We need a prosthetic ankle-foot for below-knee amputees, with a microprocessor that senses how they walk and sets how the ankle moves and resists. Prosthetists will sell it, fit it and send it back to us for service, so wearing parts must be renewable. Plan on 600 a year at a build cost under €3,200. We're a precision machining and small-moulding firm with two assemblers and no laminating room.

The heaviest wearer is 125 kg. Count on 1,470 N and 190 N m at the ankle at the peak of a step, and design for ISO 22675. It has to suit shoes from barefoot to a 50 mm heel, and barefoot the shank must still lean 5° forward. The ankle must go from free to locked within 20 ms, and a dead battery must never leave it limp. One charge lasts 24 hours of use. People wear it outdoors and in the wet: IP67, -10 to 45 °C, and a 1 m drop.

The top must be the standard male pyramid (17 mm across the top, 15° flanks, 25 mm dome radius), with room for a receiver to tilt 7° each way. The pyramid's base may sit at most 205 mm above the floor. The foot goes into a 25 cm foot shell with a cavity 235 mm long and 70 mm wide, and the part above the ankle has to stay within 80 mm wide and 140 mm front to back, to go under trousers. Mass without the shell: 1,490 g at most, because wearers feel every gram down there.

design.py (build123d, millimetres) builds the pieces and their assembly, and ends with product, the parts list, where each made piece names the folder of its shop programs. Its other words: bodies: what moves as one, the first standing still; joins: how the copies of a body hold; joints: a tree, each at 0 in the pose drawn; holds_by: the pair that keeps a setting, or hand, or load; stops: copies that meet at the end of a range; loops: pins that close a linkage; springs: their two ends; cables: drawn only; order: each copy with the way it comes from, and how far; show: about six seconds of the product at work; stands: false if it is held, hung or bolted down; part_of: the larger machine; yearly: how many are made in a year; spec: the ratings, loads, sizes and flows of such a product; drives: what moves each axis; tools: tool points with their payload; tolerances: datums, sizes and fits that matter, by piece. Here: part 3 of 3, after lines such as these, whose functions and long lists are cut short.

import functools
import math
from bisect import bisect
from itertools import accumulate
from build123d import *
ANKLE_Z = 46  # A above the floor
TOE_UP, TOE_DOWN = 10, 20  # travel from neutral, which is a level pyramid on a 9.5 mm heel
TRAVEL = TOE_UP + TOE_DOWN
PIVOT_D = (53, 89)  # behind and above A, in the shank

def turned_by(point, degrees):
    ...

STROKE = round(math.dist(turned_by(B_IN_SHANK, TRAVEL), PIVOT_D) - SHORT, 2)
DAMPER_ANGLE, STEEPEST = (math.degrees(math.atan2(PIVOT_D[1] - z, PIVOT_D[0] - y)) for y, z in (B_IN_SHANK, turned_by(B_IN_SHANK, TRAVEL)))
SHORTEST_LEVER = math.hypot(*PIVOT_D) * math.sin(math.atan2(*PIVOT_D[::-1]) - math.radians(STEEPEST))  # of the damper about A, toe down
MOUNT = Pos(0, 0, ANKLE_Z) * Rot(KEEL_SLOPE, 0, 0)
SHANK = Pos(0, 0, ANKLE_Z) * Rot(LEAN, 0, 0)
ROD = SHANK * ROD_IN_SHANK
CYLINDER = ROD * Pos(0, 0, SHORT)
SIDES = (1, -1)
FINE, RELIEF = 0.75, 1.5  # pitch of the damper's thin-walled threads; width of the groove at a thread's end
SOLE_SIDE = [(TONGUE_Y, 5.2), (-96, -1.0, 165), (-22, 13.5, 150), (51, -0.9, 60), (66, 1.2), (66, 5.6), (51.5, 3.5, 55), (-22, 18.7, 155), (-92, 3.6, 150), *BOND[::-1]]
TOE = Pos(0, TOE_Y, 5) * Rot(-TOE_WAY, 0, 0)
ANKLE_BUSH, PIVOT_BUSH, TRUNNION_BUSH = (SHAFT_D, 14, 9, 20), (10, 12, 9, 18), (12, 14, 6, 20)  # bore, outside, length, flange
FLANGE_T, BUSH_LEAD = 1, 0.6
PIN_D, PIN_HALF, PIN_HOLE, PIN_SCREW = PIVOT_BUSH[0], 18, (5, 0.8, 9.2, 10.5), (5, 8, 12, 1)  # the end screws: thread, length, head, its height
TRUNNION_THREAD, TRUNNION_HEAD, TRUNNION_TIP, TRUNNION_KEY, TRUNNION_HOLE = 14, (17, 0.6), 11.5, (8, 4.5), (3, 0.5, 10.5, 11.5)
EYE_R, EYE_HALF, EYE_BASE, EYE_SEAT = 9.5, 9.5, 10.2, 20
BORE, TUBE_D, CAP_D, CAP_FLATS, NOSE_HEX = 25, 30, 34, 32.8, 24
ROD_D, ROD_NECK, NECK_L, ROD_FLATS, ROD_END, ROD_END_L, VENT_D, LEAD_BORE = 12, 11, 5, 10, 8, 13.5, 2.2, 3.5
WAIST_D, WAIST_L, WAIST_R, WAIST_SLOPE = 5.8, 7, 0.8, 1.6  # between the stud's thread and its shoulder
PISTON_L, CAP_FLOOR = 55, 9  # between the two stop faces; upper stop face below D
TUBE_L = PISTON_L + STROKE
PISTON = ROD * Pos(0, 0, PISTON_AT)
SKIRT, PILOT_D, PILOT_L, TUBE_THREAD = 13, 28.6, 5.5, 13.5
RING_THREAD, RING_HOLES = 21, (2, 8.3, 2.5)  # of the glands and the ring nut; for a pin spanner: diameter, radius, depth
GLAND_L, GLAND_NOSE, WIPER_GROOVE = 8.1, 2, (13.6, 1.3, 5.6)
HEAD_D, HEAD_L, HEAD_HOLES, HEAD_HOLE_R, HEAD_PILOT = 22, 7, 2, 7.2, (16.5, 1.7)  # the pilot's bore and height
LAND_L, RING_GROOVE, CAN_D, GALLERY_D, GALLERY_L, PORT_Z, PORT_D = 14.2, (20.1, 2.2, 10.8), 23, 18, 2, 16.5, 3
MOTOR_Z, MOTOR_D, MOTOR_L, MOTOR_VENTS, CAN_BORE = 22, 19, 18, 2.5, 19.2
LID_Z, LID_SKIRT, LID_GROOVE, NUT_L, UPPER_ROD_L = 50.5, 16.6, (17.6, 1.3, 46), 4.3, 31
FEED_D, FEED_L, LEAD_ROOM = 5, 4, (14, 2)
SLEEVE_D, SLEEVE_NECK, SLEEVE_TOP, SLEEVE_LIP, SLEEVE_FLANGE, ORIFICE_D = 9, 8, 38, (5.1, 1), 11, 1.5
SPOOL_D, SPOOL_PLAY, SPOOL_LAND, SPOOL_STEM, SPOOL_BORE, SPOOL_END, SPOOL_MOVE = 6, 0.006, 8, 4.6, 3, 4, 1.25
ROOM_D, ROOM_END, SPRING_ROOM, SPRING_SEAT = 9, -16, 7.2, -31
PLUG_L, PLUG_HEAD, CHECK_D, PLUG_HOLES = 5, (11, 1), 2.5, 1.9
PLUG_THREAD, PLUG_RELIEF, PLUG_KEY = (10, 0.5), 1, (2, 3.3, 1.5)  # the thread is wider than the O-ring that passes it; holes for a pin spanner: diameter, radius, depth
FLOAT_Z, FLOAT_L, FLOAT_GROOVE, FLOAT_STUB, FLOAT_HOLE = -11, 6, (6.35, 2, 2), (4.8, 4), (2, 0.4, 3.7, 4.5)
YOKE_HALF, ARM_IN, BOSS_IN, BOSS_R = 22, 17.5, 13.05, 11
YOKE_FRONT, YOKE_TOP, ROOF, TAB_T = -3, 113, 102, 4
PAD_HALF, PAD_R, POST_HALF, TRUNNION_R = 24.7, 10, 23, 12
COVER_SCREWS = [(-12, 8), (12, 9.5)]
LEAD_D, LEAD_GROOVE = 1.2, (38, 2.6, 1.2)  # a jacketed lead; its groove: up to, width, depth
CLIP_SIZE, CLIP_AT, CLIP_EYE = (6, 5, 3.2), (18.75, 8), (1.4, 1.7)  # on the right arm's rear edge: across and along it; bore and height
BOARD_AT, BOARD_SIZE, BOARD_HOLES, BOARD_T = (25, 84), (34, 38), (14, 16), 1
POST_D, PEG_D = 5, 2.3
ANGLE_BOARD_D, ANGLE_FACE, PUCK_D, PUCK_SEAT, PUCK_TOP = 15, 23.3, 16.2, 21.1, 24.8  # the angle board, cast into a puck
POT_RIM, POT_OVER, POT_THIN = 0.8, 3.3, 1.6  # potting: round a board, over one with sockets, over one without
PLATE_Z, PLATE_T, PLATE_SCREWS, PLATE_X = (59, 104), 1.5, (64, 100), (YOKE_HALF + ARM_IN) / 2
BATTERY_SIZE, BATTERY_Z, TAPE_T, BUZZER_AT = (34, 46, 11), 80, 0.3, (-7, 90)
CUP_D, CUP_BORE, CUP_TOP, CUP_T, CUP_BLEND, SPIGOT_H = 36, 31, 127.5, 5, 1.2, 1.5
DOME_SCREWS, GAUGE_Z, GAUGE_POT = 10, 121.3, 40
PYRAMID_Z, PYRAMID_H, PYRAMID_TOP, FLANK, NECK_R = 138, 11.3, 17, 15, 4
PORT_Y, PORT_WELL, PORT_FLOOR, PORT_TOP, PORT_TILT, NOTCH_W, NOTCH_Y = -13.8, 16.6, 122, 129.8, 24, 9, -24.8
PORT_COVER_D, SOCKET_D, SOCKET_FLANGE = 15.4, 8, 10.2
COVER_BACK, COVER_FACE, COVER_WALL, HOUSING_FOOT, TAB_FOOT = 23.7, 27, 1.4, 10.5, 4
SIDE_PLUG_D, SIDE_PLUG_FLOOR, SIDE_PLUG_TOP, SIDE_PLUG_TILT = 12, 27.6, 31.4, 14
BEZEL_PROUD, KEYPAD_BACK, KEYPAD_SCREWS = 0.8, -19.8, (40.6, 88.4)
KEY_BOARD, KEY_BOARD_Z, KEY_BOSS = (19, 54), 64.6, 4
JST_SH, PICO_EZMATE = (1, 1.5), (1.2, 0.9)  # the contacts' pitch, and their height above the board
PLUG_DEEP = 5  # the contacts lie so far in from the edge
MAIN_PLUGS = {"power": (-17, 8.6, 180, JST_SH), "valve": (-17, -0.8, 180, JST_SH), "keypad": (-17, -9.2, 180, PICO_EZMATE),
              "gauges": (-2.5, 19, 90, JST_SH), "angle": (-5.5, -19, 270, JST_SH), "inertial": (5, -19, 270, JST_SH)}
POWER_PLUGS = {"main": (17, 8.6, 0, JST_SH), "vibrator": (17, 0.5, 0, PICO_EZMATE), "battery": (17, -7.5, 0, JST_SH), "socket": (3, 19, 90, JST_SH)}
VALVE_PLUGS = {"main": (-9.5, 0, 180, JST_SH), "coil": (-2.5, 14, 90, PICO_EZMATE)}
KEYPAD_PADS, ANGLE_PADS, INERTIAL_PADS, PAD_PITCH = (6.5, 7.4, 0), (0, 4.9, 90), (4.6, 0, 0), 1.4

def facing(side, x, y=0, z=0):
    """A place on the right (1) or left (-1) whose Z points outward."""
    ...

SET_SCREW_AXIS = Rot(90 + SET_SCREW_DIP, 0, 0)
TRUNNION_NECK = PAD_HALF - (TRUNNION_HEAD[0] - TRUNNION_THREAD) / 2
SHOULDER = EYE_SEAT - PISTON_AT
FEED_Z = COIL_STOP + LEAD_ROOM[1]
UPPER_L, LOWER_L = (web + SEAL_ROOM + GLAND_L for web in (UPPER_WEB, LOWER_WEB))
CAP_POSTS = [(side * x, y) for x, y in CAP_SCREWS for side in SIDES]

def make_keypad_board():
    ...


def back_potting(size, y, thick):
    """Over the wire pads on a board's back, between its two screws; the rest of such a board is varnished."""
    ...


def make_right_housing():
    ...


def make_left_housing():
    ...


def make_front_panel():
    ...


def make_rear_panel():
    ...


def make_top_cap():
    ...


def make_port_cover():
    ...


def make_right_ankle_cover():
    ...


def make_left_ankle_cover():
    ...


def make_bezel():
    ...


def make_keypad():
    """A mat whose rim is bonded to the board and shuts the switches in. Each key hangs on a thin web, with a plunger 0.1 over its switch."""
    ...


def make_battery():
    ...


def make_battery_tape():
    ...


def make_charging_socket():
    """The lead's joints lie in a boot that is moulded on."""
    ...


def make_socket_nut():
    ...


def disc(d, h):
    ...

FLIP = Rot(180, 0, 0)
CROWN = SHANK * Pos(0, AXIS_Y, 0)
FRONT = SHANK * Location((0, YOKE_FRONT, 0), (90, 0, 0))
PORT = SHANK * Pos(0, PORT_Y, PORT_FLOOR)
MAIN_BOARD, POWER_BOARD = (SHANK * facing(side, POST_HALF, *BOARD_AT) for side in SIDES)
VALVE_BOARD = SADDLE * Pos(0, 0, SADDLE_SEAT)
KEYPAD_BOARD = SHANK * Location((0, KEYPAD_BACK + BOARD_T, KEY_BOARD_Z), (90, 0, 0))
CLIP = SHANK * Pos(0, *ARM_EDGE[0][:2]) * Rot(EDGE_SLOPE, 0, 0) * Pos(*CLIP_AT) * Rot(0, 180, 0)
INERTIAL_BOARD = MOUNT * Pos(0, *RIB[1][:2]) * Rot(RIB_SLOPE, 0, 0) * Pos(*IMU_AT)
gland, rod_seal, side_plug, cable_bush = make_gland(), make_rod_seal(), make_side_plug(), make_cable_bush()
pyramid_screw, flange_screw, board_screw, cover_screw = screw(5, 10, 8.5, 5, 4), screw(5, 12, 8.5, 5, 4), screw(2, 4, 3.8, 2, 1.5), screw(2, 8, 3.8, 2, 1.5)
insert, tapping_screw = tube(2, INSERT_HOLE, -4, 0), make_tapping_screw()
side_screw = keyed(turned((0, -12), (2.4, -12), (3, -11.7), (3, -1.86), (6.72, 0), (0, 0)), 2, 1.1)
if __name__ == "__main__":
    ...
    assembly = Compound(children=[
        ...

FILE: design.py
        *[FRONT * Pos(side * PLATE_X, z, PLATE_T) * board_screw for side in SIDES for z in PLATE_SCREWS],  # Plate screw
        FRONT * Pos(0, BATTERY_Z, PLATE_T) * make_battery_tape(),  # Battery tape-1
        FRONT * Pos(0, BATTERY_Z, PLATE_T + TAPE_T) * make_battery(),  # Battery-1
        FRONT * Pos(*BUZZER_AT) * FLIP * disc(10, 3),  # Vibration motor-1
        SHANK * make_top_cap(),  # Top cap-1
        *[SHANK * Pos(*post, YOKE_TOP) * FLIP * insert for post in CAP_POSTS],  # Insert
        *[SHANK * Pos(*post, YOKE_TOP - TAB_T) * FLIP * cover_screw for post in CAP_POSTS],  # Cap screw
        PORT * make_charging_socket(),  # Charging socket-1
        PORT * make_socket_nut(),  # Socket nut-1
        PORT * make_port_cover(),  # Port cover-1
        SHANK * make_front_panel(),  # Front panel-1
        SHANK * make_bezel(),  # Bezel-1
        SHANK * make_keypad(),  # Keypad-1
        KEYPAD_BOARD * make_keypad_board(),  # Keypad board-1
        KEYPAD_BOARD * back_potting((KEY_BOARD[0], KEYPAD_SCREWS[1] - KEYPAD_SCREWS[0] - POST_D), 0, POT_THIN),  # Keypad potting-1
        SHANK * make_rear_panel(),  # Rear panel-1
        SHANK * make_right_housing(),  # Right housing-1
        SHANK * make_left_housing(),  # Left housing-1
        *[SHANK * facing(side, SIDE_PLUG_FLOOR, *PIVOT_D) * side_screw for side in SIDES],  # Housing screw
        *[SHANK * facing(side, SIDE_PLUG_FLOOR, *PIVOT_D) * Rot(0, 0, 90 * side) * side_plug for side in SIDES],  # Side plug
        SHANK * make_right_ankle_cover(),  # Right ankle cover-1
        SHANK * make_left_ankle_cover(),  # Left ankle cover-1
        *[SHANK * facing(side, COVER_BACK + 1, *at) * cover_screw for side in SIDES for at in COVER_SCREWS],  # Cover screw
    ])


# ---------------------------------------------------------------- the product
def at(frame, *point):
    return [round(v, 3) for v in (frame * Pos(*point)).position]


def way(frame, *direction):
    return [round(v, 4) for v in (frame * Pos(*direction)).position - frame.position]


def copies(name, *numbers):
    return [f"{name}-{n}" for n in numbers]


def made(name, material, finish, *threads):
    return {name: {"folder": name.lower().replace(" ", "_"), "material": material, "finish": finish, **({"threads": list(threads)} if threads else {})}}


def thread(male, d, pitch, z0, z1, frame=Pos()):
    return {"male": male, "d": d, "pitch": pitch, "from": at(frame, 0, 0, z0), "to": at(frame, 0, 0, z1)}


def bought_bush(back, finish, bore, outside, long, flange):
    grams = 7.4e-3 * math.pi / 4 * ((outside**2 - bore**2) * long + (flange**2 - outside**2) * FLANGE_T)
    return {"bought": f"flanged bush {bore} x {outside} x {long}, flange {flange}, lined with PTFE fabric, 140 MPa swinging", "material": f"{back} with PTFE fabric lining", "finish": finish, "grams": round(grams, 1)}


def poured(*what):
    return {"put": list(what), "in_place": "poured"}


def put(what, start=None, travel=30):
    return {"put": [what] if isinstance(what, str) else what, **({"from": start, "travel": travel} if start else {})}


def group(name, steps, start, travel):
    return [{"group": name, "steps": steps}, put("@" + name, start, travel)]


def lead(d, *runs):
    """A cable through runs of (body, frame, points); each point heads from the one before to the one after."""
    points = [(body, Vector(at(frame, *p))) for body, frame, *run in runs for p in run]
    legs = [(b[1] - a[1]) for a, b in zip(points, points[1:])]
    ways = [legs[0], *(a.normalized() * b.length + b.normalized() * a.length for a, b in zip(legs, legs[1:])), legs[-1]]
    return {"d": d, "finish": "black rubber", "through": [[body, list(p), [round(v, 3) for v in w.normalized()]] for (body, p), w in zip(points, ways)]}


def plug(body, frame, place, way_in=False):
    """The run of a cable out of a board's socket, or into it."""
    x, y, heading, (_, height) = place
    run = [(x + (step := turned_by((out, 0), heading))[0], y + step[1], BOARD_T + height) for out in (-PLUG_DEEP, 0)]
    return (body, frame, *(run[::-1] if way_in else run))


def shank(*points):
    return ("shank", SHANK, *points)


RIGHT, LEFT = [1, 0, 0], [-1, 0, 0]
UP, DOWN, AHEAD, BEHIND = way(SHANK, 0, 0, 1), way(SHANK, 0, 0, -1), way(SHANK, 0, -1, 0), way(SHANK, 0, 1, 0)
OUT, BACK, ABOVE = way(ROD, 0, 0, 1), way(ROD, 0, 0, -1), way(ROD, 0, -1, 0)
BELOW, ON_TOP = way(MOUNT, 0, 0, -1), way(MOUNT, 0, 0, 1)
STEEL, HARD, ALLOY, BRONZE, SHELL, RUBBER = "stainless steel 303", "stainless steel 420", "aluminium 7075-T6", "phosphor bronze", "PC-ABS", "rubber EPDM"
RUSTLESS = {"material": "stainless steel 304", "finish": "stainless steel"}  # small screws, since the housing is open to water
BLACK, GREY, CARBON = "#29292b plastic", "#5b5d5b plastic", "#161416 plastic"
WEARER_KG, STEP_N, ANKLE_NM = 125, 1470, 190  # the heaviest wearer, with the peak force and moment of a step, estimated
ROD_N = round(1000 * ANKLE_NM / SHORTEST_LEVER, -2)  # locked toe down, with that moment on the ankle
OIL_BAR = round(10 * ROD_N / (math.pi / 4 * (BORE**2 - ROD_D**2)), -1)
FOOT = "prosthetic foot module, keel and heel spring of moulded carbon-epoxy, bonded, low profile, size 25, for 125 kg, tested to ISO 22675"
VOICE_COIL = "voice coil actuator 19 x 22 with vented pole and Hall position sensor, 2.5 mm stroke, 3.7 V 1.8 W, 2 N"
POTTINGS = {"Board potting": 5, "Valve potting": 3.5, "Keypad potting": 1.5, "Gauge potting": 2, "Inertial potting": 0.3}  # grams
RESINS = {"Angle potting": 0.7, "Lead potting": 0.4}
BATTERY_LEAD = [(-12, -10, 57), (-12, -10, 56), (-13, -10, 53.7), (-15.5, -10, 52.7), (-18, -10, 53.7), (-19, -10, 57), (-20.3, -8.5, 67)]
KEYPAD_LEAD = [(24.6, 5.8, 74.8), (23.4, 2, 74.7), (22.8, -4.4, 74.4), (18.9, -13, 73.5), (14.8, -16.8, 72.4)]
BUZZER_LEAD = [(BUZZER_AT[0] - 4.5, YOKE_FRONT + 1.5, BUZZER_AT[1]), (-13.5, -0.6, 88.8), (-17.5, 2.6, 86.2), (-22, 3.2, 84.8), (-24.3, 4.9, 84.5)]
SOCKET_LEAD = [(0, PORT_Y, PORT_FLOOR - 16), (-5, PORT_Y, 106), (-13.2, -14, 106), (-18.4, -14, 102), (-19.1, -14.8, 93.7), (-19.5, -12.8, 90.2), (-21.4, -7.3, 90), (-23, -5, 93.8), (-23.2, -4, 101), (-23.1, 2.5, 104.5), (-24, 9, 107), (-25.3, 15, 110), (-25.5, 20.3, 108.3)]
COIL_LEAD = [(*turned_by((min(0.9 * k, 5.6), 0), 50 * k), FEED_Z - 0.3 * k - 0.4 * (k > 0)) for k in range(10)]  # a loose spiral, long enough to be soldered before the lid goes in
SKIRT_THREAD = thread(False, TUBE_D, FINE, -SKIRT, -PILOT_L)


def gland_thread(top):
    return thread(False, RING_THREAD, FINE, top - GLAND_L + GLAND_NOSE, top)


def cap_steps(n, name, outward):
    return [put(name), put(f"Rod seal-{n}", outward), *group(f"gland {n}", [put(f"Gland-{n}"), put(f"Wiper-{n}", outward)], outward, 30)]


PISTON_STEPS = [
    put("Piston-1"), put("Piston seal-1", OUT, 60), put("Sleeve O-ring-1", OUT, 40), put("Valve sleeve-1", BACK, 50), put("Valve spring-1", BACK, 60), put(["Voice coil magnet-1", "Voice coil-1"], OUT, 50), put("Valve spool-1", BACK, 60),
    *group("upper rod", [put("Upper rod-1"), put("Lid O-ring-1", BACK), put("Feedthrough-1", BACK), poured("Lead potting-1")], OUT, 20), put("Ring nut-1", OUT, 40),
    *group("lower rod", [
        put("Lower rod-1"), put("Compensator spring-1", OUT, 50),
        *group("floating piston", [put("Floating piston-1"), put("Floating piston O-ring-1", OUT)], OUT, 30),
        *group("plug", [put("Orifice plug-1"), put(["Check valve-1", "Restrictor-1"], OUT)], OUT, 20),
    ], BACK, 20),
]
DAMPER_STEPS = [
    put("Cylinder tube-1"), put("Tube O-ring-1", OUT), put("Tube O-ring-2", BACK),
    *group("lower cap", cap_steps(2, "Lower cap-1", BACK), BACK, 30),
    *group("piston", PISTON_STEPS, OUT, 140),
    *group("upper cap", [*cap_steps(1, "Upper cap-1", OUT), put("Trunnion bush-1", RIGHT), put("Trunnion bush-2", LEFT)], OUT, 50),
    put("Fill ball-1", OUT), put("Fill screw-1", OUT),
    *group("rod eye", [put("Rod eye-1"), put("Pivot bush-1", RIGHT), put("Pivot bush-2", LEFT), put("Lug insert-1", BACK)], BACK, 30),
    put("Board saddle-1", ABOVE), put("Valve board-1", ABOVE), put(copies("Tapping screw", 1, 2), ABOVE), poured("Valve potting-1"),  # with both its leads plugged in
]
FOOT_STEPS = [
    put(["Keel-1", "Sole plate-1"]), put(["Right toe cap-1", "Left toe cap-1"], way(TOE, 0, -1, 0), 50),
    put("Foot mount-1", ON_TOP), put("Nut plate-1", way(MOUNT, 0, 1, 0), 50), put(copies("Keel bolt with thread lock", 1, 2), ON_TOP),
    put("Inertial board-1", way(INERTIAL_BOARD, 0, 0, 1)), poured("Inertial potting-1"),
]

product = {
    "name": "Microprocessor-controlled hydraulic ankle-foot",
    "yearly": 600,
    "pieces": {
        # A maker of composite feet lays up, cures and bonds the two springs, in the wearer's grade. At the rated load the keel sees 340 MPa and the heel 600, of the 1000 that they bear.
        "Keel": {"bought": FOOT, "material": "carbon fibre epoxy laminate", "finish": CARBON, "grams": 88},
        "Sole plate": {"bought": FOOT, "material": "carbon fibre epoxy laminate", "finish": CARBON, "grams": 72},
        **made("Right toe cap", "TPU", "#1b1b1d plastic"),
        **made("Left toe cap", "TPU", "#1b1b1d plastic"),
        **made("Foot mount", ALLOY, "aluminium"),
        **made("Nut plate", "stainless steel 304", "stainless steel"),
        **made("Ankle shaft", HARD, "stainless steel"),
        **made("Pivot pin", HARD, "stainless steel"),
        **made("Trunnion", HARD, "stainless steel", thread(True, TRUNNION_THREAD, 1, ARM_IN, TRUNNION_NECK - RELIEF)),
        **made("Pin cap", "ABS", BLACK),
        **made("Rod eye", HARD, "chrome", thread(False, ROD_END, 1, PIVOT_BUSH[1] / 2, EYE_SEAT - WAIST_L)),
        **made("Lug insert", RUBBER, "black rubber"),
        **made("Lower rod", HARD, "stainless steel", thread(True, ROD_END, 1, SHOULDER - ROD_END_L, SHOULDER - WAIST_L), thread(True, HEAD_D, 1, 0, HEAD_L), thread(False, *PLUG_THREAD, HEAD_L - PLUG_L, HEAD_L - PLUG_HEAD[1])),
        **made("Piston", HARD, "stainless steel", thread(False, HEAD_D, 1, 0.5, HEAD_L), thread(False, RING_THREAD, FINE, LID_Z, PISTON_L)),
        **made("Upper rod", HARD, "stainless steel"),
        **made("Ring nut", STEEL, "stainless steel", thread(True, RING_THREAD, FINE, 0, NUT_L)),
        **made("Valve sleeve", HARD, "stainless steel"),
        **made("Valve spool", HARD, "stainless steel"),
        **made("Valve spring", "stainless steel 304", "stainless steel"),
        **made("Orifice plug", STEEL, "stainless steel", thread(True, *PLUG_THREAD, 0, PLUG_L - PLUG_HEAD[1] - PLUG_RELIEF)),
        **made("Floating piston", "brass C360", "brass"),
        **made("Compensator spring", "stainless steel 304", "stainless steel"),
        **made("Cylinder tube", HARD, "stainless steel", thread(True, TUBE_D, FINE, PILOT_L, TUBE_THREAD), thread(True, TUBE_D, FINE, TUBE_L - TUBE_THREAD, TUBE_L - PILOT_L)),
        **made("Upper cap", STEEL, "stainless steel", SKIRT_THREAD, gland_thread(UPPER_L)),
        **made("Lower cap", ALLOY, "aluminium", SKIRT_THREAD, gland_thread(LOWER_L)),  # it meets only the heel's load; anodised, for the bronze and steel it touches
        **made("Gland", BRONZE, "bronze", thread(True, RING_THREAD, FINE, GLAND_NOSE, GLAND_L)),
        **made("Board saddle", SHELL, BLACK),
        **made("Yoke", ALLOY, "aluminium", *(thread(False, TRUNNION_THREAD, 1, ARM_IN, PAD_HALF, facing(side, 0, *PIVOT_D)) for side in SIDES)),
        **made("Load element", HARD, "stainless steel"),
        **made("Pyramid", HARD, "chrome"),
        **made("Battery plate", "ABS", BLACK),
        **{name: entry for board_name in ("Main", "Power", "Valve", "Keypad", "Angle", "Inertial") for name, entry in made(f"{board_name} board", "FR4", "green plastic").items()},
        **made("Top cap", SHELL, "#474948 plastic"),
        **made("Front panel", SHELL, GREY),
        **made("Rear panel", SHELL, GREY),
        **made("Right housing", SHELL, BLACK),
        **made("Left housing", SHELL, BLACK),
        **made("Right ankle cover", SHELL, BLACK),
        **made("Left ankle cover", SHELL, BLACK),
        **made("Bezel", SHELL, "#1b1b1d plastic"),
        **made("Keypad", "silicone", "#666866 plastic"),
        **made("Port cover", RUBBER, "#38393a plastic"),
        **made("Side plug", RUBBER, BLACK),
        **made("Cable bush", RUBBER, BLACK),
        "Keel bolt with thread lock": {"bought": "ISO7380 M8x25", "finish": "stainless steel"},
        "Shaft set screw with thread lock": {"bought": "ISO4026 M4x6", "finish": "stainless steel"},
        "Pin screw with thread lock": {"bought": "wafer head socket screw M5 x 8, head 12 x 1", "material": "stainless steel 316", "finish": "stainless steel", "grams": 2,
                                       "threads": [thread(True, *PIN_HOLE[:2], -PIN_SCREW[3], -PIN_SCREW[3] - PIN_SCREW[1])]},
        "Fill ball": {"bought": "BALL 2.4", "material": HARD, "finish": "stainless steel"},
        "Fill screw": {"bought": "ISO4026 M3x5", **RUSTLESS},
        # These eight carry the wearer: class 10.9, coated with zinc flake, and tightened to 8 N m.
        "Pyramid screw with thread lock": {"bought": "ISO4762 M5x10", "finish": "zinc steel"},
        "Flange screw with thread lock": {"bought": "ISO4762 M5x12", "finish": "zinc steel"},
        "Board screw": {"bought": "ISO4762 M2x4", **RUSTLESS},
        "Plate screw": {"bought": "ISO4762 M2x4", "material": "PA6", "finish": "white plastic"},
        "Cover screw": {"bought": "ISO4762 M2x8", "material": "stainless steel 304", "finish": "blackened steel"},
        "Cap screw": {"bought": "ISO4762 M2x8", **RUSTLESS},
        "Housing screw": {"bought": "ISO10642 M3x12", **RUSTLESS},
        "Tapping screw": {"bought": "TAPPING 2.2x6.5", **RUSTLESS},
        "Insert": {"bought": "INSERT M2x4"},
        "Tube O-ring": {"bought": "ORING 27x1", "material": "rubber NBR"},
        "Wiper": {"bought": "ORING 12x1", "material": "rubber NBR"},
        "Lid O-ring": {"bought": "ORING 17.5x1", "material": "rubber NBR"},
        "Sleeve O-ring": {"bought": "ORING 9x1", "material": "rubber NBR"},
        "Floating piston O-ring": {"bought": "ORING 6x1.5", "material": "rubber NBR"},
        "Rod seal": {"bought": "hydraulic rod seal 12 x 18 x 4.5, polyurethane u-cup, 400 bar", "material": "TPU", "finish": "blue plastic", "grams": 0.7},
        "Piston seal": {"bought": "piston seal 25 x 20.1 x 2.2, PTFE glide ring on an NBR O-ring, double acting, 400 bar", "material": "rubber NBR", "finish": "brown plastic", "grams": 0.7},
        "Ankle bush": bought_bush("stainless steel 316", "stainless steel", *ANKLE_BUSH),
        "Pivot bush": bought_bush(BRONZE, "bronze", *PIVOT_BUSH),
        "Trunnion bush": bought_bush("stainless steel 316", "stainless steel", *TRUNNION_BUSH),
        # Both see only the lower chamber: the heel's load, and what is left of the oil drawn in at push-off, which the restrictor slowly gives back.
        "Check valve": {"bought": "insert check valve 2.5 x 5, 280 bar", "material": "stainless steel 304", "finish": "stainless steel", "grams": 0.2},
        "Restrictor": {"bought": "sintered restrictor insert 2.5 x 5, 0.005 ml a minute per bar, 280 bar", "material": "stainless steel 316", "finish": "stainless steel", "grams": 0.2},
        **{name: {"bought": "two-part silicone potting compound, peelable", "material": "silicone", "finish": "grey plastic", "grams": grams} for name, grams in POTTINGS.items()},
        **{name: {"bought": "two-part epoxy potting compound", "material": "epoxy resin", "finish": "black plastic", "grams": grams} for name, grams in RESINS.items()},
        "Cable clip": {"bought": "nylon cable clip 6 x 5 for a lead of 1.2 to 1.5, to be bonded", "material": "PA6", "finish": "black plastic", "grams": 0.1},
        "Feedthrough": {"bought": "glass-to-metal feedthrough 5 x 4, 5 pins, 400 bar", "material": "stainless steel 304", "finish": "stainless steel", "grams": 0.5},
        "Voice coil magnet": {"bought": VOICE_COIL, "material": "mild steel S235", "finish": "nickel", "grams": 21},
        "Voice coil": {"bought": VOICE_COIL, "material": "copper", "finish": "copper", "grams": 5},
        "Encoder magnet": {"bought": "diametric encoder magnet in holder 9 x 4", "material": "mild steel S235", "finish": "nickel", "grams": 1.8},
        "Strain gauges": {"bought": "foil strain gauge set, two full bridges 1000 ohm, 3.3 V", "material": "PET", "finish": "orange plastic", "grams": 0.3},
        "Battery": {"bought": "rechargeable lithium pack 46 x 34 x 11 in a sealed hard case, IP67, 3.7 V, 1.5 Ah, with protection board and thermistor", "material": "PC-ABS V0", "finish": "black plastic", "grams": 35},
        "Battery tape": {"bought": "stretch-release foam tape 34 x 46 x 0.3", "material": "foam", "finish": "grey plastic", "grams": 0.3},
        "Vibration motor": {"bought": "sealed coin vibration motor 10 x 3, IP67, 3 V 70 mA, self-adhesive", "material": "stainless steel 304", "finish": "stainless steel", "grams": 1},

        "Charging socket": {"bought": "sealed charging socket 3.5 x 1.35 with moulded-on lead, M8 x 0.75, IP67, 12 V 1 A", "material": "brass C360", "finish": "nickel", "grams": 3, "threads": [thread(True, SOCKET_D, 0.75, 0, -8)]},
        "Socket nut": {"bought": "panel nut M8 x 0.75", "material": "brass C360", "finish": "nickel", "grams": 0.6, "threads": [thread(False, SOCKET_D, 0.75, -2, -4)]},
    },
    "bodies": {
        "foot": [*(f"{name}-1" for name in ("Keel", "Sole plate", "Right toe cap", "Left toe cap", "Foot mount", "Nut plate", "Ankle shaft", "Shaft set screw with thread lock", "Encoder magnet", "Inertial board", "Inertial potting", "Pivot pin")),
                 *(copy for name in ("Keel bolt with thread lock", "Pin screw with thread lock", "Pin cap") for copy in copies(name, 1, 2))],
        "shank": [*(f"{name}-1" for name in ("Yoke", "Load element", "Strain gauges", "Gauge potting", "Pyramid", "Main board", "Power board", "Angle board", "Angle potting", "Battery plate", "Battery tape", "Battery", "Vibration motor",
                                             "Top cap", "Charging socket", "Socket nut", "Port cover", "Front panel", "Bezel", "Keypad", "Keypad board", "Keypad potting", "Rear panel", "Right housing", "Left housing",
                                             "Right ankle cover", "Left ankle cover", "Cable clip")),
                  *(copy for name in ("Ankle bush", "Trunnion", "Board potting", "Cable bush", "Housing screw", "Side plug") for copy in copies(name, 1, 2)),
                  *(copy for name in ("Pyramid screw with thread lock", "Flange screw with thread lock", "Plate screw", "Insert", "Cap screw", "Cover screw") for copy in copies(name, 1, 2, 3, 4)),
                  *copies("Board screw", *range(1, 7)), *copies("Tapping screw", 3, 4)],
        "cylinder": ["Cylinder tube-1", "Upper cap-1", "Lower cap-1", "Fill ball-1", "Fill screw-1", "Board saddle-1", "Valve board-1", "Valve potting-1",
                     *(copy for name in ("Trunnion bush", "Tube O-ring", "Rod seal", "Gland", "Wiper", "Tapping screw") for copy in copies(name, 1, 2))],
        "rod": [*(f"{name}-1" for name in ("Rod eye", "Lug insert", "Lower rod", "Piston", "Piston seal", "Upper rod", "Lid O-ring", "Ring nut", "Valve sleeve", "Valve spring", "Voice coil magnet", "Feedthrough",
                                           "Lead potting", "Sleeve O-ring", "Orifice plug", "Check valve", "Restrictor", "Compensator spring")), *copies("Pivot bush", 1, 2)],
        "spool": ["Valve spool-1", "Voice coil-1"],
        "floating piston": ["Floating piston-1", "Floating piston O-ring-1"],
    },
    # The damper's threads and the trunnions are also locked with an anaerobic compound, and the small steel screws carry a dry locking patch
    # On the orifice plug's thread the compound is of low strength, and also seals it
    # The toe caps are bonded with a soft silicone adhesive that peels, so that they can be renewed
    # The inserts are set with heat
    "joins": [
        *([a, b, "glue"] for a, b in (
            ("Right toe cap-1", "Keel-1"), ("Left toe cap-1", "Keel-1"), ("Encoder magnet-1", "Ankle shaft-1"), ("Inertial board-1", "Foot mount-1"),
            ("Voice coil magnet-1", "Piston-1"), ("Valve spool-1", "Voice coil-1"), ("Feedthrough-1", "Upper rod-1"), ("Board saddle-1", "Cylinder tube-1"), ("Strain gauges-1", "Load element-1"),
            ("Battery tape-1", "Battery plate-1"), ("Battery-1", "Battery tape-1"), ("Vibration motor-1", "Battery plate-1"), ("Bezel-1", "Front panel-1"), ("Keypad-1", "Keypad board-1"), ("Lug insert-1", "Rod eye-1"),
            *((f"Pin cap-{n}", f"Pin screw with thread lock-{n}") for n in (1, 2)), ("Board potting-1", "Main board-1"), ("Board potting-2", "Power board-1"), ("Gauge potting-1", "Load element-1"),
            *((f"{name} potting-1", f"{name} board-1") for name in ("Valve", "Keypad", "Angle", "Inertial")), ("Angle potting-1", "Yoke-1"), ("Lead potting-1", "Upper rod-1"), ("Cable clip-1", "Yoke-1"))),
        *([a, b, "press"] for a, b in (
            *((f"{bush} bush-{n}", seat) for bush, seat in (("Ankle", "Yoke-1"), ("Pivot", "Rod eye-1"), ("Trunnion", "Upper cap-1")) for n in (1, 2)),
            *((f"Insert-{n}", "Top cap-1") for n in (1, 2, 3, 4)), *((f"Cable bush-{n}", "Yoke-1") for n in (1, 2)), ("Valve sleeve-1", "Piston-1"), ("Pivot pin-1", "Foot mount-1"),
            ("Check valve-1", "Orifice plug-1"), ("Restrictor-1", "Orifice plug-1"),
            ("Side plug-1", "Right housing-1"), ("Side plug-2", "Left housing-1"), ("Port cover-1", "Charging socket-1"))),
    ],
    "joints": [
        {"name": "ankle", "type": "hinge", "on": "foot", "moves": "shank", "at": [0, 0, ANKLE_Z], "axis": RIGHT, "range": [-TRAVEL, 0], "holds_by": ["Rod seal-2", "Lower rod-1"]},
        {"name": "trunnion", "type": "hinge", "on": "shank", "moves": "cylinder", "at": at(CYLINDER, 0, 0, 0), "axis": RIGHT, "range": [0, round(STEEPEST - DAMPER_ANGLE, 2)]},
        {"name": "piston", "type": "slide", "on": "cylinder", "moves": "rod", "at": at(PISTON, 0, 0, 0), "axis": BACK, "range": [0, STROKE]},
        {"name": "valve", "type": "slide", "on": "rod", "moves": "spool", "at": at(PISTON, 0, 0, PORT_Z), "axis": OUT, "range": [-SPOOL_MOVE, SPOOL_MOVE]},
        {"name": "compensator", "type": "slide", "on": "rod", "moves": "floating piston", "at": at(PISTON, 0, 0, FLOAT_Z), "axis": OUT, "range": [ROOM_END - FLOAT_Z, HEAD_L - PLUG_L - FLOAT_Z - FLOAT_L], "holds_by": "load"},
    ],
    "loops": [{"between": ["rod", "foot"], "at": at(ROD, 0, 0, 0), "axis": RIGHT}],
    "stops": [
        {"joint": "ankle", "at": 0, "between": ["Piston-1", "Upper cap-1"]},
        {"joint": "ankle", "at": -TRAVEL, "between": ["Lower rod-1", "Lower cap-1"]},
        {"joint": "valve", "at": -SPOOL_MOVE, "between": ["Voice coil-1", "Voice coil magnet-1"]},
        {"joint": "valve", "at": SPOOL_MOVE, "between": ["Voice coil-1", "Upper rod-1"]},
        {"joint": "compensator", "at": ROOM_END - FLOAT_Z, "between": ["Floating piston-1", "Lower rod-1"]},
        {"joint": "compensator", "at": HEAD_L - PLUG_L - FLOAT_Z - FLOAT_L, "between": ["Floating piston-1", "Orifice plug-1"]},
    ],
    "springs": [{"copy": "Compensator spring-1", "from": ["rod", at(PISTON, 0, 0, SPRING_SEAT)], "to": ["floating piston", at(PISTON, 0, 0, FLOAT_Z)]},
                {"copy": "Valve spring-1", "from": ["rod", at(PISTON, 0, 0, SLEEVE_TOP - SLEEVE_LIP[1])], "to": ["spool", at(PISTON, 0, 0, PORT_Z + SPOOL_LAND)]}],
    # No motor turns the ankle: the wearer's weight does, against the oil that the spool throttles. Holding a setting against the spring takes 30 mA from the cell, and the lock none.
    # With 0.5 A the coil moves the spool 1 mm in 5 ms: from any damping setting to shut. Before the cell is flat, the processor lets the valve shut with the ankle in neutral.
    "drives": [{"joint": "valve", "by": ["Voice coil magnet-1", "Voice coil-1"], "rated": 2, "peak": 2, "speed": 300}],
    "tools": [{"on": "Pyramid-1", "at": at(CROWN, 0, 0, PYRAMID_Z), "payload_kg": WEARER_KG}],
    # Rails: 5 V 0.5 A from the charger's lead by the socket to the charger chip on the power board; 3.7 V 1 A from the protected cell through a 1 A fuse;
    # 3.3 V 0.1 A from the main board's regulator, for processor and keypad; 3.3 V 0.02 A from a second one, which the processor switches, for strain gauges, angle and inertial board.
    # Voice coil (0.5 A peak): H-bridge on the valve board, on 3.7 V through a load switch on the main board; its Hall sensor has a 2.8 V regulator there, and goes through a filter to the processor.
    # Vibration motor (70 mA): transistor on the power board. Strain gauges: converter on the main board.
    # Awake it draws 50 mA (valve 30, gauges 6.6, Hall sensor 5, processor and inertial sensor 5, angle sensor 3.4), so the cell lasts 30 h.
    # Switched off by a key, or asleep at rest, it is locked and draws 0.06 mA; a key, the processor's timer or the charger wakes it.
    "cables": [
        lead(LEAD_D, plug("shank", MAIN_BOARD, MAIN_PLUGS["power"]), shank((24.4, 4.5, 92.6), (21.2, 3.2, 92.6), (15, 3.2, 93.5), (0, 4.5, 95), (-15, 3.2, 93.5), (-21.2, 3.2, 92.6), (-24.4, 4.5, 92.6)), plug("shank", POWER_BOARD, POWER_PLUGS["main"], True)),
        lead(LEAD_D, plug("shank", MAIN_BOARD, MAIN_PLUGS["valve"]), shank((24.4, 4.5, 83.2), (21.2, 3.2, 83.4), (15, 3.2, 83.7), (0, 4, 85), (-9.5, 5, 85.5), (-15, 8, 82)), plug("cylinder", VALVE_BOARD, VALVE_PLUGS["main"], True)),
        *(lead(0.7, plug("shank", MAIN_BOARD * Pos(0, PICO_EZMATE[0] * core), MAIN_PLUGS["keypad"]), shank(*((x, y, z + PICO_EZMATE[0] * core) for x, y, z in KEYPAD_LEAD)),
               ("shank", KEYPAD_BOARD * Pos(KEYPAD_PADS[0], KEYPAD_PADS[1] + PAD_PITCH * core), (3, 0, -0.6), (0, 0, -0.4))) for core in (-1.5, -0.5, 0.5, 1.5)),
        lead(LEAD_D, shank((CUP_D / 2 + 0.1, 22, GAUGE_Z), (20.5, 22, GAUGE_Z), (24.2, 22.2, 118.5), (25.5, 22.4, 113)), plug("shank", MAIN_BOARD, MAIN_PLUGS["gauges"], True)),
        lead(LEAD_D, shank((ANGLE_FACE - 0.6, 0, ANGLE_PADS[1]), (22.3, 0, PUCK_D / 2), (21.6, 0, 13), (21.5, 0, 20), (21.5, 0, 30), (22.6, 0.6, 38.5), (22.8, 8, 48), (23.6, 16.5, 56), (25.2, 19.3, 62)), plug("shank", MAIN_BOARD, MAIN_PLUGS["angle"], True)),
        lead(LEAD_D, ("foot", INERTIAL_BOARD, (*INERTIAL_PADS[:2], BOARD_T), (*INERTIAL_PADS[:2], 4)), shank((12, 27, 18), (15, 33, 30), (18, 36.5, 42)), ("shank", CLIP, *((0, end * CLIP_SIZE[1], CLIP_EYE[1]) for end in (-0.5, 0.5))),
             shank((18.9, 47.2, 56), (21.5, 49, 59.6), (24.1, 47.2, 61.7), (25.7, 41, 61.3), (25, 35, 59.7), (25.2, 31.4, 61.4)), plug("shank", MAIN_BOARD, MAIN_PLUGS["inertial"], True)),
        *(lead(0.8, shank(*((x, y + pole, z) for x, y, z in BATTERY_LEAD), (-22.9, -4.4, 74 - pole), (-23.4, 2, 76.2 - pole), (-25.1, 5.8, 76.5 - pole)), plug("shank", POWER_BOARD * Pos(0, -pole), POWER_PLUGS["battery"], True)) for pole in (-1, 0, 1)),
        lead(LEAD_D, shank(*SOCKET_LEAD), plug("shank", POWER_BOARD, POWER_PLUGS["socket"], True)),  # its loop lets it be plugged in before the top cap is lowered
        *(lead(0.7, shank(*((x, y, z + pole) for x, y, z in BUZZER_LEAD)), plug("shank", POWER_BOARD * Pos(0, PICO_EZMATE[0] * pole), POWER_PLUGS["vibrator"], True)) for pole in (-0.5, 0.5)),
        lead(1, plug("cylinder", VALVE_BOARD, VALVE_PLUGS["coil"]), ("cylinder", CYLINDER, (-5, -19.5, -13), (-9.5, -16, -2), (-12.5, -13.5, 7), (-12, -9, 15), (-9.5, -5, 22), (-6.5, -3.2, 26), (-2.1, -1.1, 26)),
             ("rod", PISTON, (0, 0, PISTON_L + UPPER_ROD_L), (0, 0, PISTON_L + UPPER_ROD_L - 5), (0, 0, FEED_Z + FEED_L))),
        lead(0.3, ("rod", PISTON, *COIL_LEAD[:6]), ("spool", PISTON, *COIL_LEAD[7:])),
    ],
    "order": [
        put("Yoke-1"), put("Ankle bush-1", LEFT, 12), put("Ankle bush-2", RIGHT, 12), put("Cable bush-1", RIGHT), put("Cable bush-2", LEFT), put("Cable clip-1", way(CLIP, 0, 0, 1)),
        *group("crown", [put("Load element-1"), put("Strain gauges-1", RIGHT), put("Pyramid-1", UP), put(copies("Pyramid screw with thread lock", 1, 2, 3, 4), DOWN), poured("Gauge potting-1")], UP, 20),
        put(copies("Flange screw with thread lock", 1, 2, 3, 4), UP),
        put("Main board-1", RIGHT), put(copies("Board screw", 1, 2, 3), RIGHT), put("Power board-1", LEFT), put(copies("Board screw", 4, 5, 6), LEFT),
        {"group": "damper", "steps": DAMPER_STEPS}, {"put": ["@damper"], "path": [way(ROD, 0, 0, -9), way(SHANK, 0, -100, 0)]},  # its lead goes to the main board through the open front
        put("Trunnion-1", RIGHT), put("Trunnion-2", LEFT),
        {"group": "battery", "steps": [put("Battery plate-1"), put("Vibration motor-1", BEHIND), put("Battery tape-1", AHEAD), put("Battery-1", AHEAD)]}, {"put": ["@battery"], "path": [way(SHANK, 0, -8, -2), way(SHANK, 0, -50, 0)]},
        put(copies("Plate screw", 1, 2, 3, 4), AHEAD),
        {"group": "front panel", "steps": [put("Front panel-1"), put("Bezel-1", AHEAD), put("Keypad-1", BEHIND), put("Keypad board-1", BEHIND), put(copies("Tapping screw", 3, 4), BEHIND), poured("Keypad potting-1")]},
        {"put": ["@front panel"], "path": [way(SHANK, 0, -2, 1.5), way(SHANK, 0, -50, 0)]},
        *group("foot", FOOT_STEPS, BELOW, 60),
        *group("shaft", [put("Ankle shaft-1"), put("Encoder magnet-1", RIGHT)], RIGHT, 50), put("Shaft set screw with thread lock-1", way(MOUNT * SET_SCREW_AXIS, 0, 0, 1), 40),
        put("Pivot pin-1", RIGHT, 50), put("Pin screw with thread lock-1", RIGHT), put("Pin screw with thread lock-2", LEFT), put("Pin cap-1", RIGHT), put("Pin cap-2", LEFT),
        *group("angle sensor", [put("Angle board-1"), poured("Angle potting-1")], RIGHT, 20),
        poured("Board potting-1"), poured("Board potting-2"),  # once all is plugged in and has been tried; both boards lie open, and the top cap hangs aside on the socket's lead
        *group("top cap", [put("Top cap-1"), put(copies("Insert", 1, 2, 3, 4), DOWN), put("Charging socket-1", UP), put("Socket nut-1", DOWN)], UP, 70),
        *({"put": copies("Cap screw", n, n + 2), "path": [way(SHANK, 0, 0, -25), [side * 30, 0, 0]]} for n, side in enumerate(SIDES, 1)),
        put("Rear panel-1", BEHIND, 70), put("Right housing-1", RIGHT, 50), put("Left housing-1", LEFT, 50),
        put("Housing screw-1", RIGHT), put("Housing screw-2", LEFT), put("Side plug-1", RIGHT), put("Side plug-2", LEFT),
        put("Right ankle cover-1", RIGHT), put(copies("Cover screw", 1, 2), RIGHT), put("Left ankle cover-1", LEFT), put(copies("Cover screw", 3, 4), LEFT), put("Port cover-1", UP),
    ],
    "show": [
        {"move": {"valve": SPOOL_MOVE, "ankle": -TOE_UP}, "seconds": 0.8},
        {"move": {"ankle": -TRAVEL}, "seconds": 1.2},
        {"move": {"ankle": 0, "valve": 0}, "seconds": 1.8},
        {"move": {"valve": -SPOOL_MOVE, "compensator": -2}, "seconds": 0.5},
        {"move": {"valve": SPOOL_MOVE, "compensator": 0, "ankle": -TOE_UP}, "seconds": 0.9},
        {"move": {"valve": 0, "ankle": 0}, "seconds": 0.8},
    ],
    # Spool and sleeve are finished as a pair.
    "tolerances": {name: {"features": [{"at": [d / 2, 0, z], "size": size, "ra": 0.2}]} for name, d, z, size in (
        ("Cylinder tube", BORE, TUBE_L / 2, "H8"), ("Valve sleeve", SPOOL_D, MOTOR_Z, "H5"), ("Valve spool", SPOOL_D - SPOOL_PLAY, MOTOR_Z, "h5"))},
    "stands": False,  # it is worn: the socket's adapter holds it by the pyramid
    "part_of": "lower-limb prosthesis",
    # Water may run through the covers and drains at the ankle: damper, battery, socket and vibration motor are sealed units, and boards, plugs and gauges are potted.
    "spec": {"grams": 1490, "volts": 3.7, "ip": 67, "run_hours": 24, "use": "worn on the leg, outdoor, wet", "celsius": [-10, 45], "drop_mm": 1000, "g2_per_hz": 0.02,
             "loads": [{"in": "Cylinder tube-1", "bar": OIL_BAR}, {"on": "Pyramid-1", "newtons": STEP_N, "way": DOWN, "at": at(CROWN, 0, 0, PYRAMID_Z)},
                       *({"on": "Sole plate-1", "newtons": STEP_N, "way": [0, 0, 1], "at": [0, y, 3]} for y in (round(-1000 * ANKLE_NM / STEP_N), SOLE_SIDE[3][0])),
                       {"on": "Pivot pin-1", "newtons": ROD_N, "way": BACK, "at": at(ROD, 0, 0, 0)}],
             "flows": [{"of": "hydraulic oil", "bar": OIL_BAR, "in": at(PISTON, 9, 0, -5), "out": at(PISTON, 0, (BORE + CAN_D) / 4, MOTOR_Z), "open": {"valve": SPOOL_MOVE}, "shut": {"valve": -SPOOL_MOVE}, "bore": 0.8}]},
}
